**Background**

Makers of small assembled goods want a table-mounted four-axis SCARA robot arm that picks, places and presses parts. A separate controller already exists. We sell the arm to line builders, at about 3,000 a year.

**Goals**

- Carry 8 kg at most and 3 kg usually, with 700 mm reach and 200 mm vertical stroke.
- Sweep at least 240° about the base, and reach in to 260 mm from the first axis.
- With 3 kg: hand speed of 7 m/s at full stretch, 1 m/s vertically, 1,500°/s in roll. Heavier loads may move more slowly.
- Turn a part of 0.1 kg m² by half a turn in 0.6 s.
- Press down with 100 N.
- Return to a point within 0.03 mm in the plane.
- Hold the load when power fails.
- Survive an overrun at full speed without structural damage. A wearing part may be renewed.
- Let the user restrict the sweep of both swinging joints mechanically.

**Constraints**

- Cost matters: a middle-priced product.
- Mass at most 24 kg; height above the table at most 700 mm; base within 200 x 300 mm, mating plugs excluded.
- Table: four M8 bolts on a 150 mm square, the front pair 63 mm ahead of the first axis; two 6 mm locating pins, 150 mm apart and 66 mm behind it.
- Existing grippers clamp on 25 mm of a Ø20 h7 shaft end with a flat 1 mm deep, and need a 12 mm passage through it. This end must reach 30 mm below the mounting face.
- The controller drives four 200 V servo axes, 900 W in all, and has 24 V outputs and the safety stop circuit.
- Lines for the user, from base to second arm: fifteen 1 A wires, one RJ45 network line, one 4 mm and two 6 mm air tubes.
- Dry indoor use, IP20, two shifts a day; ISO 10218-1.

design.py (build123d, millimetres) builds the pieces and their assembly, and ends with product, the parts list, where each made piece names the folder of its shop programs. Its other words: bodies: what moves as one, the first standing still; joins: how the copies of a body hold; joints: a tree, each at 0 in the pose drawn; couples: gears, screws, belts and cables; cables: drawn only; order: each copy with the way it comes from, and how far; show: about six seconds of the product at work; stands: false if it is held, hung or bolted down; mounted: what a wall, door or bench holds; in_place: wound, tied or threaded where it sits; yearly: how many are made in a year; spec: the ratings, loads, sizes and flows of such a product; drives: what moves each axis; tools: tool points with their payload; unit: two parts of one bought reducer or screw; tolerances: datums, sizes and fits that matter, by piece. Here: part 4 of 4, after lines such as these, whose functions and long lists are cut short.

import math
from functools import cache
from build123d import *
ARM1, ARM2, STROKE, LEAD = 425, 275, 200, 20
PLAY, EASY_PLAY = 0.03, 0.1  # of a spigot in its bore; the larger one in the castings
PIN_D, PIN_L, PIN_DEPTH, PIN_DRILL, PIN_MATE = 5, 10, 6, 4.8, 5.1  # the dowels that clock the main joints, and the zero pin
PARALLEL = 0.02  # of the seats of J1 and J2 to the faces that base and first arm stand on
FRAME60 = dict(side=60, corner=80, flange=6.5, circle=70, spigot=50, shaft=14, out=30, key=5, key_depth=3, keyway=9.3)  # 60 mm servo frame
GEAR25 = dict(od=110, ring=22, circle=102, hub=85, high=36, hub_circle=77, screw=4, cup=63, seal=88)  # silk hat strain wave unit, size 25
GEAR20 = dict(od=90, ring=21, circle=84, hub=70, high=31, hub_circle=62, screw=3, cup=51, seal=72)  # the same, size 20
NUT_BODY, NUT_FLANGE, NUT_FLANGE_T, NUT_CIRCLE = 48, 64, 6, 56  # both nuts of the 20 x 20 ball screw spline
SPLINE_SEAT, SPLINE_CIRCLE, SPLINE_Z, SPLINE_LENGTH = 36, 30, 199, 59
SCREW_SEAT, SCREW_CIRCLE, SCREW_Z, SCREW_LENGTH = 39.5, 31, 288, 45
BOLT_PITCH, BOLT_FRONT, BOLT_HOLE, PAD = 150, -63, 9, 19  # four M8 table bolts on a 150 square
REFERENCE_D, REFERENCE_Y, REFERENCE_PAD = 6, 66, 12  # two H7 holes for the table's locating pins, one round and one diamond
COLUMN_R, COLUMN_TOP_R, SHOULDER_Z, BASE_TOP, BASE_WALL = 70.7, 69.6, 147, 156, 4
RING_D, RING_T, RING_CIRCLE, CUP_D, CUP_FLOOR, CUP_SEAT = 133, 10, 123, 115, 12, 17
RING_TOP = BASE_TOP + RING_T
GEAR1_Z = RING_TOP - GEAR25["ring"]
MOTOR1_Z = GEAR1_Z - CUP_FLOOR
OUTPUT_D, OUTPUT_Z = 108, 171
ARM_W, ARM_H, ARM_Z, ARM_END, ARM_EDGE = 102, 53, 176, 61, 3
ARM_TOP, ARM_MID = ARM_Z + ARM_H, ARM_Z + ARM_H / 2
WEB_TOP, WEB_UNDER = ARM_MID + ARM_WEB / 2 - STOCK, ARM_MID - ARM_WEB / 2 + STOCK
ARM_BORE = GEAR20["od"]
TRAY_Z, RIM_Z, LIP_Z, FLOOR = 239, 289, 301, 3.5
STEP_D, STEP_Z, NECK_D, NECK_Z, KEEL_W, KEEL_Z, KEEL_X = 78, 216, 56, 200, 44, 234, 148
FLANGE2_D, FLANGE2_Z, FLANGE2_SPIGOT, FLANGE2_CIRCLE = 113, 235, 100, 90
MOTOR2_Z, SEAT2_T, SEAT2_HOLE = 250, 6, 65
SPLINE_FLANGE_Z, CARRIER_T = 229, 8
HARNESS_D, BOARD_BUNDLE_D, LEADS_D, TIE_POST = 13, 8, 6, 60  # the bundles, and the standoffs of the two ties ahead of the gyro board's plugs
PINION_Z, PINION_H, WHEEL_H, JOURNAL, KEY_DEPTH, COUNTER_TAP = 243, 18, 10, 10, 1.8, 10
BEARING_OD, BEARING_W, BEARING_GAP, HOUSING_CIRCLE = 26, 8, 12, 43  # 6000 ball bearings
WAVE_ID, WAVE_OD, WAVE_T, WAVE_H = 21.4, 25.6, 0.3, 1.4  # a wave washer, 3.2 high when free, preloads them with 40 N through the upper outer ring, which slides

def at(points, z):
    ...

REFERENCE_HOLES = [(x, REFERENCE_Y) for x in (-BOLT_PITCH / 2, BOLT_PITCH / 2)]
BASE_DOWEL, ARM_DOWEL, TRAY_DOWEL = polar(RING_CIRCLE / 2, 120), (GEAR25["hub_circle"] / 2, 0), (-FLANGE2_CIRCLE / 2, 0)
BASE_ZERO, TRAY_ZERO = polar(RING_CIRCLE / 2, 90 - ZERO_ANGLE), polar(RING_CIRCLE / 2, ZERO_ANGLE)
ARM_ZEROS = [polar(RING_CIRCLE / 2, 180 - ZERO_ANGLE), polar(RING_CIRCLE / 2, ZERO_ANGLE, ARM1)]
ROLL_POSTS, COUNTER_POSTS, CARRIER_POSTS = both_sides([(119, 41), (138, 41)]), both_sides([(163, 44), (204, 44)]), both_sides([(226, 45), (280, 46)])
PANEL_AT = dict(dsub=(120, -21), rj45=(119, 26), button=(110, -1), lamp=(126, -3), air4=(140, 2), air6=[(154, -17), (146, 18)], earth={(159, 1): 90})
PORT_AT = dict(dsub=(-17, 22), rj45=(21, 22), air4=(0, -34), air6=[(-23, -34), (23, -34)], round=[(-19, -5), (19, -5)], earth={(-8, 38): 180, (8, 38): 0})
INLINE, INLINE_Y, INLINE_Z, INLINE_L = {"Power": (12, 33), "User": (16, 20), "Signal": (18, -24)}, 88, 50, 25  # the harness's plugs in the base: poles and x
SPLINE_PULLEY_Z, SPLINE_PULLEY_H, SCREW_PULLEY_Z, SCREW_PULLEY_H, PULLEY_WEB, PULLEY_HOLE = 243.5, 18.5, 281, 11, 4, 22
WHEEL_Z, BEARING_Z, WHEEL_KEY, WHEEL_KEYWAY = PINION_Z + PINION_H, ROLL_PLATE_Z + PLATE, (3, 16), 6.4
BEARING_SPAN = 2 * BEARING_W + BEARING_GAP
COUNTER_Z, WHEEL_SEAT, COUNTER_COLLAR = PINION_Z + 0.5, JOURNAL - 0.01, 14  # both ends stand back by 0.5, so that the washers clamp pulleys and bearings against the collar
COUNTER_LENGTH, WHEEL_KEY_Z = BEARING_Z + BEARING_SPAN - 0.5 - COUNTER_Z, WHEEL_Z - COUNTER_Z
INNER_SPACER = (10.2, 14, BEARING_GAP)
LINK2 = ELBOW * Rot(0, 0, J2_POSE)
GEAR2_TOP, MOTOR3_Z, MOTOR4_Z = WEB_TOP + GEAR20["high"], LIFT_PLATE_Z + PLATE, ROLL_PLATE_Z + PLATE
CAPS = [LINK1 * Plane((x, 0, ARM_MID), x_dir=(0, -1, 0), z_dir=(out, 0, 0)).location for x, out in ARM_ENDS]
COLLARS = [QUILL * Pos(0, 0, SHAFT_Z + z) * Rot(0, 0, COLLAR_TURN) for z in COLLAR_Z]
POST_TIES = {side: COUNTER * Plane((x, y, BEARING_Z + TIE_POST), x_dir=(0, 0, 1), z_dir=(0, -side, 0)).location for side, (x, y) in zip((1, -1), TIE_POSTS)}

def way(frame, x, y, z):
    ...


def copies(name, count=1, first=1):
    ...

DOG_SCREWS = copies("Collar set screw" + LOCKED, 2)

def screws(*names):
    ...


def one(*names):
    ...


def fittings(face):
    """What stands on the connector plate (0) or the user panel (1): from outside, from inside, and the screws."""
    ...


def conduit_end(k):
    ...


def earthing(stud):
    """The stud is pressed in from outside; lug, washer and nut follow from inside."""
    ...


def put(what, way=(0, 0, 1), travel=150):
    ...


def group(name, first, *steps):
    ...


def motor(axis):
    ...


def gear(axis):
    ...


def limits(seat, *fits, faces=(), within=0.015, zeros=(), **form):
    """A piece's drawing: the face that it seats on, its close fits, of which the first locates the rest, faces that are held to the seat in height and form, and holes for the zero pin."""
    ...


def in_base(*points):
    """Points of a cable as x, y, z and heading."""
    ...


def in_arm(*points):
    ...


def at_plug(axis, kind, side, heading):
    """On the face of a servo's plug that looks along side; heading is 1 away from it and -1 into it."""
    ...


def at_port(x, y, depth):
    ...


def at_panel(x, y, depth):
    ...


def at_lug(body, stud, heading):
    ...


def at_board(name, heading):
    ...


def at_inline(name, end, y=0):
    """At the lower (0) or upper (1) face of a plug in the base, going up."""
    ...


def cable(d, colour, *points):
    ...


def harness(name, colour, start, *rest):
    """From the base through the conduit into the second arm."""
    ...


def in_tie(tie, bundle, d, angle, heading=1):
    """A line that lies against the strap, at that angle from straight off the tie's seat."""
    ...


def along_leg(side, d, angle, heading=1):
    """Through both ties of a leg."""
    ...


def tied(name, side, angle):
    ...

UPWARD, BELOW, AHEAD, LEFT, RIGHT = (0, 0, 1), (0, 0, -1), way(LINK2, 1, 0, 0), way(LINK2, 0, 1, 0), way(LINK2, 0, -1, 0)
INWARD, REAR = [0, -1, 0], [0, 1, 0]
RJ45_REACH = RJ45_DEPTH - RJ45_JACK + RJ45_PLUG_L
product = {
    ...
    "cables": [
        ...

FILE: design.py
        harness("J4 encoder", "black rubber", [at_inline("Signal", 1, -3), *in_base((-9, 108, 110, (0.4, 0.8, 1)))],
                *in_arm((1, -13, 332, (1, -0.6, -0.9)), (43, -37, 326, (1, -0.6, 0.1))), *tied("J4 encoder", -1, 250), *in_arm((142, -27, 350, (1, 0.4, 0.8))), at_plug("J4", "encoder", (0, 1, 0), -1)),
        harness("board", "grey rubber", [at_inline("Signal", 1, 9), *in_base((-20, 110, 104, (0.4, 0.7, 1)))],
                *in_arm((8, -21, 331, (1, -0.8, -0.5)), (42, -42, 329, (1, -0.6, 0))), *tied("board", -1, 311),
                in_tie(POST_TIES[-1], BOARD_BUNDLE_D, 5, 180), *in_arm((205, -21, 337, (1, 0.8, -1))), at_board("harness", -1)),
        harness("user wires", "grey rubber", [at_inline("User", 1), *in_base((-10, 110, 119, (0, 1, 0.7)))],
                *in_arm((-7, -19, 333, (0.6, -1, -0.7)), (36, -45, 335, (1, -0.3, 0))), *tied("user wires", -1, 50),
                *in_arm((107, -47, 351, (0.7, 0.4, 1)), (118, -26, 384, (0.2, 0.5, 1))), at_panel(*PANEL_AT["dsub"], 12)),
        harness("network", "blue rubber", [at_port(*PORT_AT["rj45"], RJ45_REACH), *in_base((-14, 105, 89, (0.7, -0.4, -1)), (12, 119, 70, (0.5, 1, 0)), (13, 141, 81, (-0.4, 0.7, 1)))],
                *in_arm((-3, 20, 336, (0.4, 1, -0.6)), (36, 44, 336, (1, 0.4, 0))), *tied("network", 1, 50), *in_arm((114, 39, 349, (0.5, -1, 0.7))), at_panel(*PANEL_AT["rj45"], RJ45_REACH)),
        harness("white air", "white plastic", [at_port(*PORT_AT["air6"][0], 17), *in_base((1, 113, 45, (-0.2, -1, -0.1)), (2, 90, 55, (0.2, -0.7, 1)), (-5, 119, 112, (-0.1, 1, 0.6)))],
                *in_arm((19, -17, 327, (1, -0.5, -0.2)), (42, -34, 331, (1, -1, 0.2))), *tied("white air", -1, 178), *in_arm((127, -29, 350, (0.9, 0, 1))), at_panel(*PANEL_AT["air6"][0], 17)),
        harness("blue air", "blue plastic", [at_port(*PORT_AT["air6"][1], 17), *in_base((-22, 103, 39, (0.5, -1, 0.4)), (-5, 91, 61, (0.6, 0.1, 1)), (0, 126, 109, (-0.1, 0.3, 1)))],
                *in_arm((21, 12, 327, (1, 0.6, -0.4)), (47, 38, 330, (1, 0.8, 0.2))), *tied("blue air", 1, 209),
                *in_arm((126, 36, 351, (1, -0.4, 1)), (147, 24, 378, (0.2, -0.6, 1))), at_panel(*PANEL_AT["air6"][1], 17)),
        harness("thin air", "blue plastic", [at_port(*PORT_AT["air4"], 17), *in_base((-6, 103, 41, (0.1, -1, 0.5)), (1, 82, 75, (0.3, 0.2, 1)), (5, 117, 111, (-0.1, 0.8, 1)))],
                *in_arm((6, 14, 335, (1, 0.8, -0.3)), (40, 39, 335, (1, 0.4, 0))), *tied("thin air", 1, 122),
                *in_arm((124, 46, 375, (1, -0.2, 0.5)), (142, 9, 384, (-0.3, -1, 0.7))), at_panel(*PANEL_AT["air4"], 17)),
        harness("earth", "green rubber", [at_lug("base", 1, 1), *in_base((-45, 133, 117, (-0.3, -0.8, -1)), (-23, 123, 84, (1, -0.5, -0.3)), (0, 115, 105, (0.2, 0.1, 1)))],
                *in_arm((0, 15, 336, (0.9, 1, -0.5)), (38, 40, 330, (1, 0.4, -0.1))), *tied("earth", 1, 270),
                *in_arm((144, 37, 372, (0.4, -0.2, 1)), (154, 30, 396, (0.3, -0.6, 1))), at_lug("arm 2", 2, -1)),
        cable(3, "black rubber", at_board("lift_brake", 1), *in_arm((200, -15, 343, (-0.4, -1, 0.5))), in_tie(POST_TIES[-1], BOARD_BUNDLE_D, 3, 0, -1), *along_leg(-1, 3, 114, -1),
              *in_arm((44, -36, 351, (-0.5, 0.5, 1))), at_plug("J3", "brake", (0, -1, 0), -1)),
        cable(3, "black rubber", at_board("roll_brake", 1), *in_arm((200, 22, 339, (-1, 0.6, 0.4))), in_tie(POST_TIES[1], LEADS_D, 3, 120, -1),
              *in_arm((166, 20, 338, (-1, -1, -0.3))), at_plug("J4", "brake", (1, 0, 0), -1)),
        cable(2.5, "black rubber", at_board("button", 1), *in_arm((200, 21, 335, (-0.7, 1, 0))), in_tie(POST_TIES[1], LEADS_D, 2.5, 246, -1),
              *in_arm((161, 21, 365, (-0.4, -0.6, 1)), (131, 1, 384, (-1, -0.2, -0.1))), at_panel(*PANEL_AT["button"], 17)),
        cable(2.5, "black rubber", at_board("lamp", 1), *in_arm((199, 27, 339, (-1, 0.8, 1))), in_tie(POST_TIES[1], LEADS_D, 2.5, 354, -1),
              *in_arm((163, 17, 365, (-0.7, -0.7, 1)), (141, 1, 384, (-1, -0.3, 0.2))), at_panel(*PANEL_AT["lamp"], 16)),
    ],
    # The belts are endless: each is laid in loose, and its drive is lowered into the loop and slid taut
    # The harness comes tested, in its conduit and on the user panel. Its small plugs go through the cover and the base's roof, and are mated before the plates close; the order shows its fittings only
    # The shaft comes with the spline nut on it. The screw nut comes on a transfer sleeve, which is butted against the shaft's top end, and is run off it into the groove
    "order": [
        {"put": ["Base-1"]},
        group("J1 drive", motor("J1"), put("Motor key-1", REAR, 50), put("Motor O-ring-1"), put("J1 motor flange-1"), put(screws("J1 motor screw"), BELOW), put("J1 lower O-ring-1"), put(gear("J1")),
              put(screws("J1 ring screw")), put(screws("Wave generator screw")[0])),
        put("Clocking dowel-1"), put("@J1 drive"), put(screws("J1 flange screw", "J1 stop screw")), put("Stop buffer-1"), put(conduit_end(1)), put("Conduit nut-1", BELOW, 170),
        put("J1 upper O-ring-1"), put("J1 output flange-1"), put("Clocking dowel-2"),
        group("first arm", ["Arm 1-1"], put(screws("J1 dog screw"), BELOW), put(screws("J2 stop screw")), put("J2 stop buffer-1"), put("J2 lower O-ring-1"), put(gear("J2")), put(screws("J2 ring screw")),
              put("J2 upper O-ring-1"), put("J2 motor flange-1"), put(screws("J2 hub screw")), put("Clocking dowel-3")),
        put("@first arm"), put(screws("J1 arm screw")), put("Grease plug-1"),
        group("tray", ["Arm 2-1"], put(["J2 stop block-1", "Tool earth screw-1"], BELOW), put(screws("Stop block screw"), BELOW)),
        put("@tray"), put(screws("Arm 2 screw")),
        group("J2 servo", motor("J2"), put("Motor key-2", way(LINK2, -1, 0, 0), 50)),
        put("Motor O-ring-2"), put("@J2 servo"), put(screws("J2 motor screw")), put(screws("Wave generator screw")[1], BELOW, 60), put("Grease plug-2", BELOW, 60),
        put("Access cover-1"), put("Access cover-2", BELOW, 60), put(screws("Access cover screw")[:2]), put(screws("Access cover screw")[2:], BELOW, 60),
        *[step for k, cap in enumerate(CAPS) for step in (put(f"End cap-{k + 1}", way(cap, 0, 0, 1)), put(copies("End cap screw", 2, 2 * k + 1), way(cap, 0, 0, 1)))],
        put(one("Ball screw spline shaft", "Spline nut", "Spline nut bearing"), UPWARD, 200), put(screws("Nut flange screw")), put("Cushion-1", BELOW, 60), put("Spline pulley-1", UPWARD, 320), put(screws("Spline pulley screw")),
        group("bearing block", ["Bearing housing-1"], put("Wave washer-1", BELOW), put(["Bearing outer ring-2", "Bearing inner ring-2"], BELOW), put("Inner spacer-1", BELOW), put(["Bearing outer ring-1", "Bearing inner ring-1"], BELOW),
              put("Countershaft plate-1", BELOW), put(screws("Housing screw"))),
        group("J4 servo", motor("J4"), put("J4 motor key-1", AHEAD, 50), put("J4 motor plate-1", BELOW), put(screws("J4 motor screw")), put("J4 motor pulley-1", BELOW),
              put(screws("J4 pulley set screw")[0], AHEAD), put(screws("J4 pulley set screw")[1], LEFT)),
        group("J4 drive", ["Countershaft-1"], put("Countershaft key-1", AHEAD), put("Countershaft pulley-1", BELOW), put("Countershaft pinion-1", BELOW), put("Countershaft washer-2", BELOW),
              put(screws("Countershaft screw")[1], BELOW), put("@bearing block"), put("Countershaft washer-1"), put(screws("Countershaft screw")[0])),
        put("@J4 drive"), {"put": ["J4 second belt-1"], "in_place": "threaded"}, put(copies("Slot washer", 4, 5)), put(screws("Plate screw")[4:]),
        put("@J4 servo"), {"put": ["J4 first belt-1"], "in_place": "threaded"}, put(copies("Slot washer", 4, 9)), put(screws("J4 plate screw")), put(copies("Tie standoff", 2)),
        group("J3 drive", motor("J3"), put("Motor key-3", way(LINK2, -1, 0, 0), 50), put("J3 motor plate-1", BELOW), put(screws("J3 motor screw")), put("J3 motor pulley-1", BELOW), put(screws("J3 pulley set screw"), way(LINK2, -1, 0, 0))),
        group("upper nut", ["Nut carrier-1"], put(one("Ball screw nut", "Screw nut bearing")), put("Stop hat-1"), put(screws("Stop hat screw")), put("Drop cushion-1"), put("Screw pulley-1", BELOW), put(screws("Screw pulley screw"), BELOW)),
        put("@J3 drive"), {"put": ["J3 belt-1"], "in_place": "threaded"}, put("@upper nut", UPWARD, 290),
        put(copies("Carrier washer", 4)), put(screws("Carrier screw")),  # tightened after the shaft has been run through its stroke, with the J3 belt still slack
        put(copies("Slot washer", 4)), put(screws("Plate screw")[:4]), put(copies("Board standoff", 4)), put("Gyro board-1"), put(screws("Board screw")),
        *[step for k, side in enumerate((RIGHT, LEFT)) for step in (group(f"leg {k + 1}", [f"Panel leg-{k + 1}"], put(copies("Clinch nut", 4, 4 * k + 1), side)), put(f"@leg {k + 1}", UPWARD, 180))],
        put(screws("Leg screw")),
        group("panel", ["User panel-1"], put(copies("Clinch nut", 2, 9), BELOW), *earthing(2), put(fittings(1)[0]), put(conduit_end(2)), put(fittings(1)[1] + ["Conduit nut-2"], BELOW), put(fittings(1)[2]),
              put("RJ45 plug-2", BELOW)),
        put("@panel"), put(screws("Panel screw")[:2], LEFT), put(screws("Panel screw")[2:], RIGHT),
        *[step for k, side in enumerate((LEFT, RIGHT)) for step in (put(copies("Harness tie", 2, 2 * k + 1), side, 40), put(copies("Tie screw", 2, 2 * k + 1), side, 40))],
        put(one("Lead tie", "Board cable tie"), UPWARD, 40), put(screws("Tie screw")[4:], UPWARD, 40),
        group("rear plate", ["Connector plate-1"], *earthing(0), *earthing(1), put(fittings(0)[0], REAR), put(fittings(0)[1], INWARD), put(fittings(0)[2], REAR), put("RJ45 plug-1", INWARD)),
        put([f"{name} inline plug-1" for name in INLINE], BELOW, 90), put("@rear plate", REAR), put(screws("Connector plate screw"), REAR), put("Bottom plate-1", BELOW, 40), put(screws("Bottom plate screw"), BELOW, 40),
        put("Cover-1", UPWARD, 330), put(screws("Cover screw")[::2], LEFT, 40), put(screws("Cover screw")[1::2], RIGHT, 40), put(screws("Cover screw top")),
        put("Stop collar-1", BELOW, 60), put("Stop collar-2", UPWARD, 60), put(screws("Collar screw") + DOG_SCREWS, way(COLLARS[0], 0, 1, 0), 40),
    ],
    "show": [
        {"move": {"J3": -130}, "seconds": 0.6}, {"move": {"J3": 0}, "seconds": 0.5},
        {"move": {"J1": 110, "J2": -60, "J4": 180}, "seconds": 1.2},
        {"move": {"J3": -130}, "seconds": 0.6}, {"move": {"J4": 360}, "seconds": 0.5}, {"move": {"J3": 0}, "seconds": 0.5},
        {"move": {"J1": 75, "J2": -165, "J4": 90}, "seconds": 1},
        {"move": {"J1": 0, "J2": 0, "J4": 0}, "seconds": 1.3},
    ],
    "tolerances": {  # each pair of seats between the table and the second arm is parallel within 0.02 or 0.03, and is cut in one set-up or from the first seat as its datum
        "Base": limits((BOLT_PITCH / 2, BOLT_FRONT + 6.5, 0), *(((*hole, 10), REFERENCE_D, "H7") for hole in REFERENCE_HOLES), ((0, 0, BASE_TOP - 3), CUP_D, "H8"),
                       *(((*hole, BASE_TOP - 3), PIN_D, "H7") for hole in (BASE_DOWEL, BASE_ZERO)), faces=[(RING_CIRCLE / 2, 0, BASE_TOP)], within=0.025, parallel=PARALLEL),
        "J1 motor flange": limits((40, 0, CUP_FLOOR), ((0, 0, CUP_FLOOR + 10), GEAR25["od"], "H7"), ((0, 0, 5), FRAME60["spigot"], "H7"), ((0, 0, 20), CUP_D - EASY_PLAY, "h7"),
                                  *(((*hole, RING_TOP - MOTOR1_Z - 3), PIN_MATE, "H7") for hole in (BASE_DOWEL, BASE_ZERO)), faces=[(RING_CIRCLE / 2, 0, BASE_TOP - MOTOR1_Z), (40, 0, 0)]),
        "J1 output flange": limits((20, 0, WEB_UNDER - OUTPUT_Z), ((0, 0, 4), GEAR25["hub"], "H7"), ((0, 0, 15), ARM_BORE - PLAY, "h7"), ((*ARM_DOWEL, WEB_UNDER - OUTPUT_Z - 3), PIN_D, "H7"),
                                   faces=[(37, 0, GEAR1_Z + GEAR25["high"] - OUTPUT_Z)]),
        "J2 motor flange": limits((38, 0, MOTOR2_Z - FLANGE2_Z), ((0, 0, 2), GEAR20["hub"], "H7"), ((0, 0, 10), FRAME60["spigot"], "H7"), ((0, 0, 9), FLANGE2_SPIGOT - EASY_PLAY, "h7"),
                                  ((*TRAY_DOWEL, MOTOR2_Z - FLANGE2_Z - 3), PIN_D, "H7"), faces=[(28, 0, GEAR2_TOP - FLANGE2_Z)]),
        "Arm 1": limits((20, 0, WEB_UNDER), ((0, 0, ARM_Z + 4), ARM_BORE, "H7"), ((ARM1, 0, ARM_TOP - 4), ARM_BORE, "H7"), ((*ARM_DOWEL, ARM_MID), PIN_MATE, "H7"), zeros=at(ARM_ZEROS, ARM_MID),
                        faces=[(ARM1 + 20, 0, WEB_TOP)], within=0.04, parallel=PARALLEL),
        "Arm 2": limits((42, 0, MOTOR2_Z), ((0, 0, TRAY_Z + 5), FLANGE2_SPIGOT, "H8"), ((ARM2, 0, STEP_Z), NUT_BODY, "H7"), ((*TRAY_DOWEL, MOTOR2_Z + 3), PIN_MATE, "H7"), zeros=at([TRAY_ZERO], TRAY_Z + 4),
                        faces=[(x + 3, y, LIP_Z) for x, y in CARRIER_POSTS] + [(ARM2 + NUT_CIRCLE / 2 - 2, 0, SPLINE_FLANGE_Z)], within=0.03),
        "Nut carrier": limits((30, 0, 0), ((0, 0, CARRIER_T / 2), NUT_BODY, "H7")),
        "Stop hat": limits((NUT_CIRCLE / 2, 0, 0), ((0, 0, -0.7), NUT_FLANGE + EASY_PLAY, "H8")),
        "Spline pulley": limits((13, 5, SPLINE_PULLEY_H - PULLEY_WEB), ((0, 0, SPLINE_PULLEY_H - PULLEY_WEB - 2), SPLINE_SEAT, "H7")),
        "Screw pulley": limits((13, 5, SCREW_Z - SCREW_PULLEY_Z), ((0, 0, SCREW_PULLEY_H - 2), SCREW_SEAT, "H7")),
        "Bearing housing": limits((20, 0, 0), ((0, 0, BEARING_W), BEARING_OD, "H7"), faces=[(12, 0, BEARING_SPAN + WAVE_H)], within=0.05),
        "Inner spacer": limits((6, 0, 0), ((0, 0, BEARING_GAP / 2), INNER_SPACER[0], "H11"), faces=[(6, 0, BEARING_GAP)], within=0.05),
        # a light press in the bearings, and a slip fit in the pulleys
        "Countershaft": limits((6, 0, BEARING_Z - COUNTER_Z), ((-JOURNAL / 2, 0, COUNTER_LENGTH - 15), JOURNAL, [0, 0.01]), ((-WHEEL_SEAT / 2, 0, 15), WHEEL_SEAT, "h6")),
    },
    "stands": False,
    "mounted": ["Base-1"],
    "spec": {"grams": 21000, "watts": 900, "ip": 20, "mates": [["Base-1", f"holes {BOLT_PITCH}"]]},
}
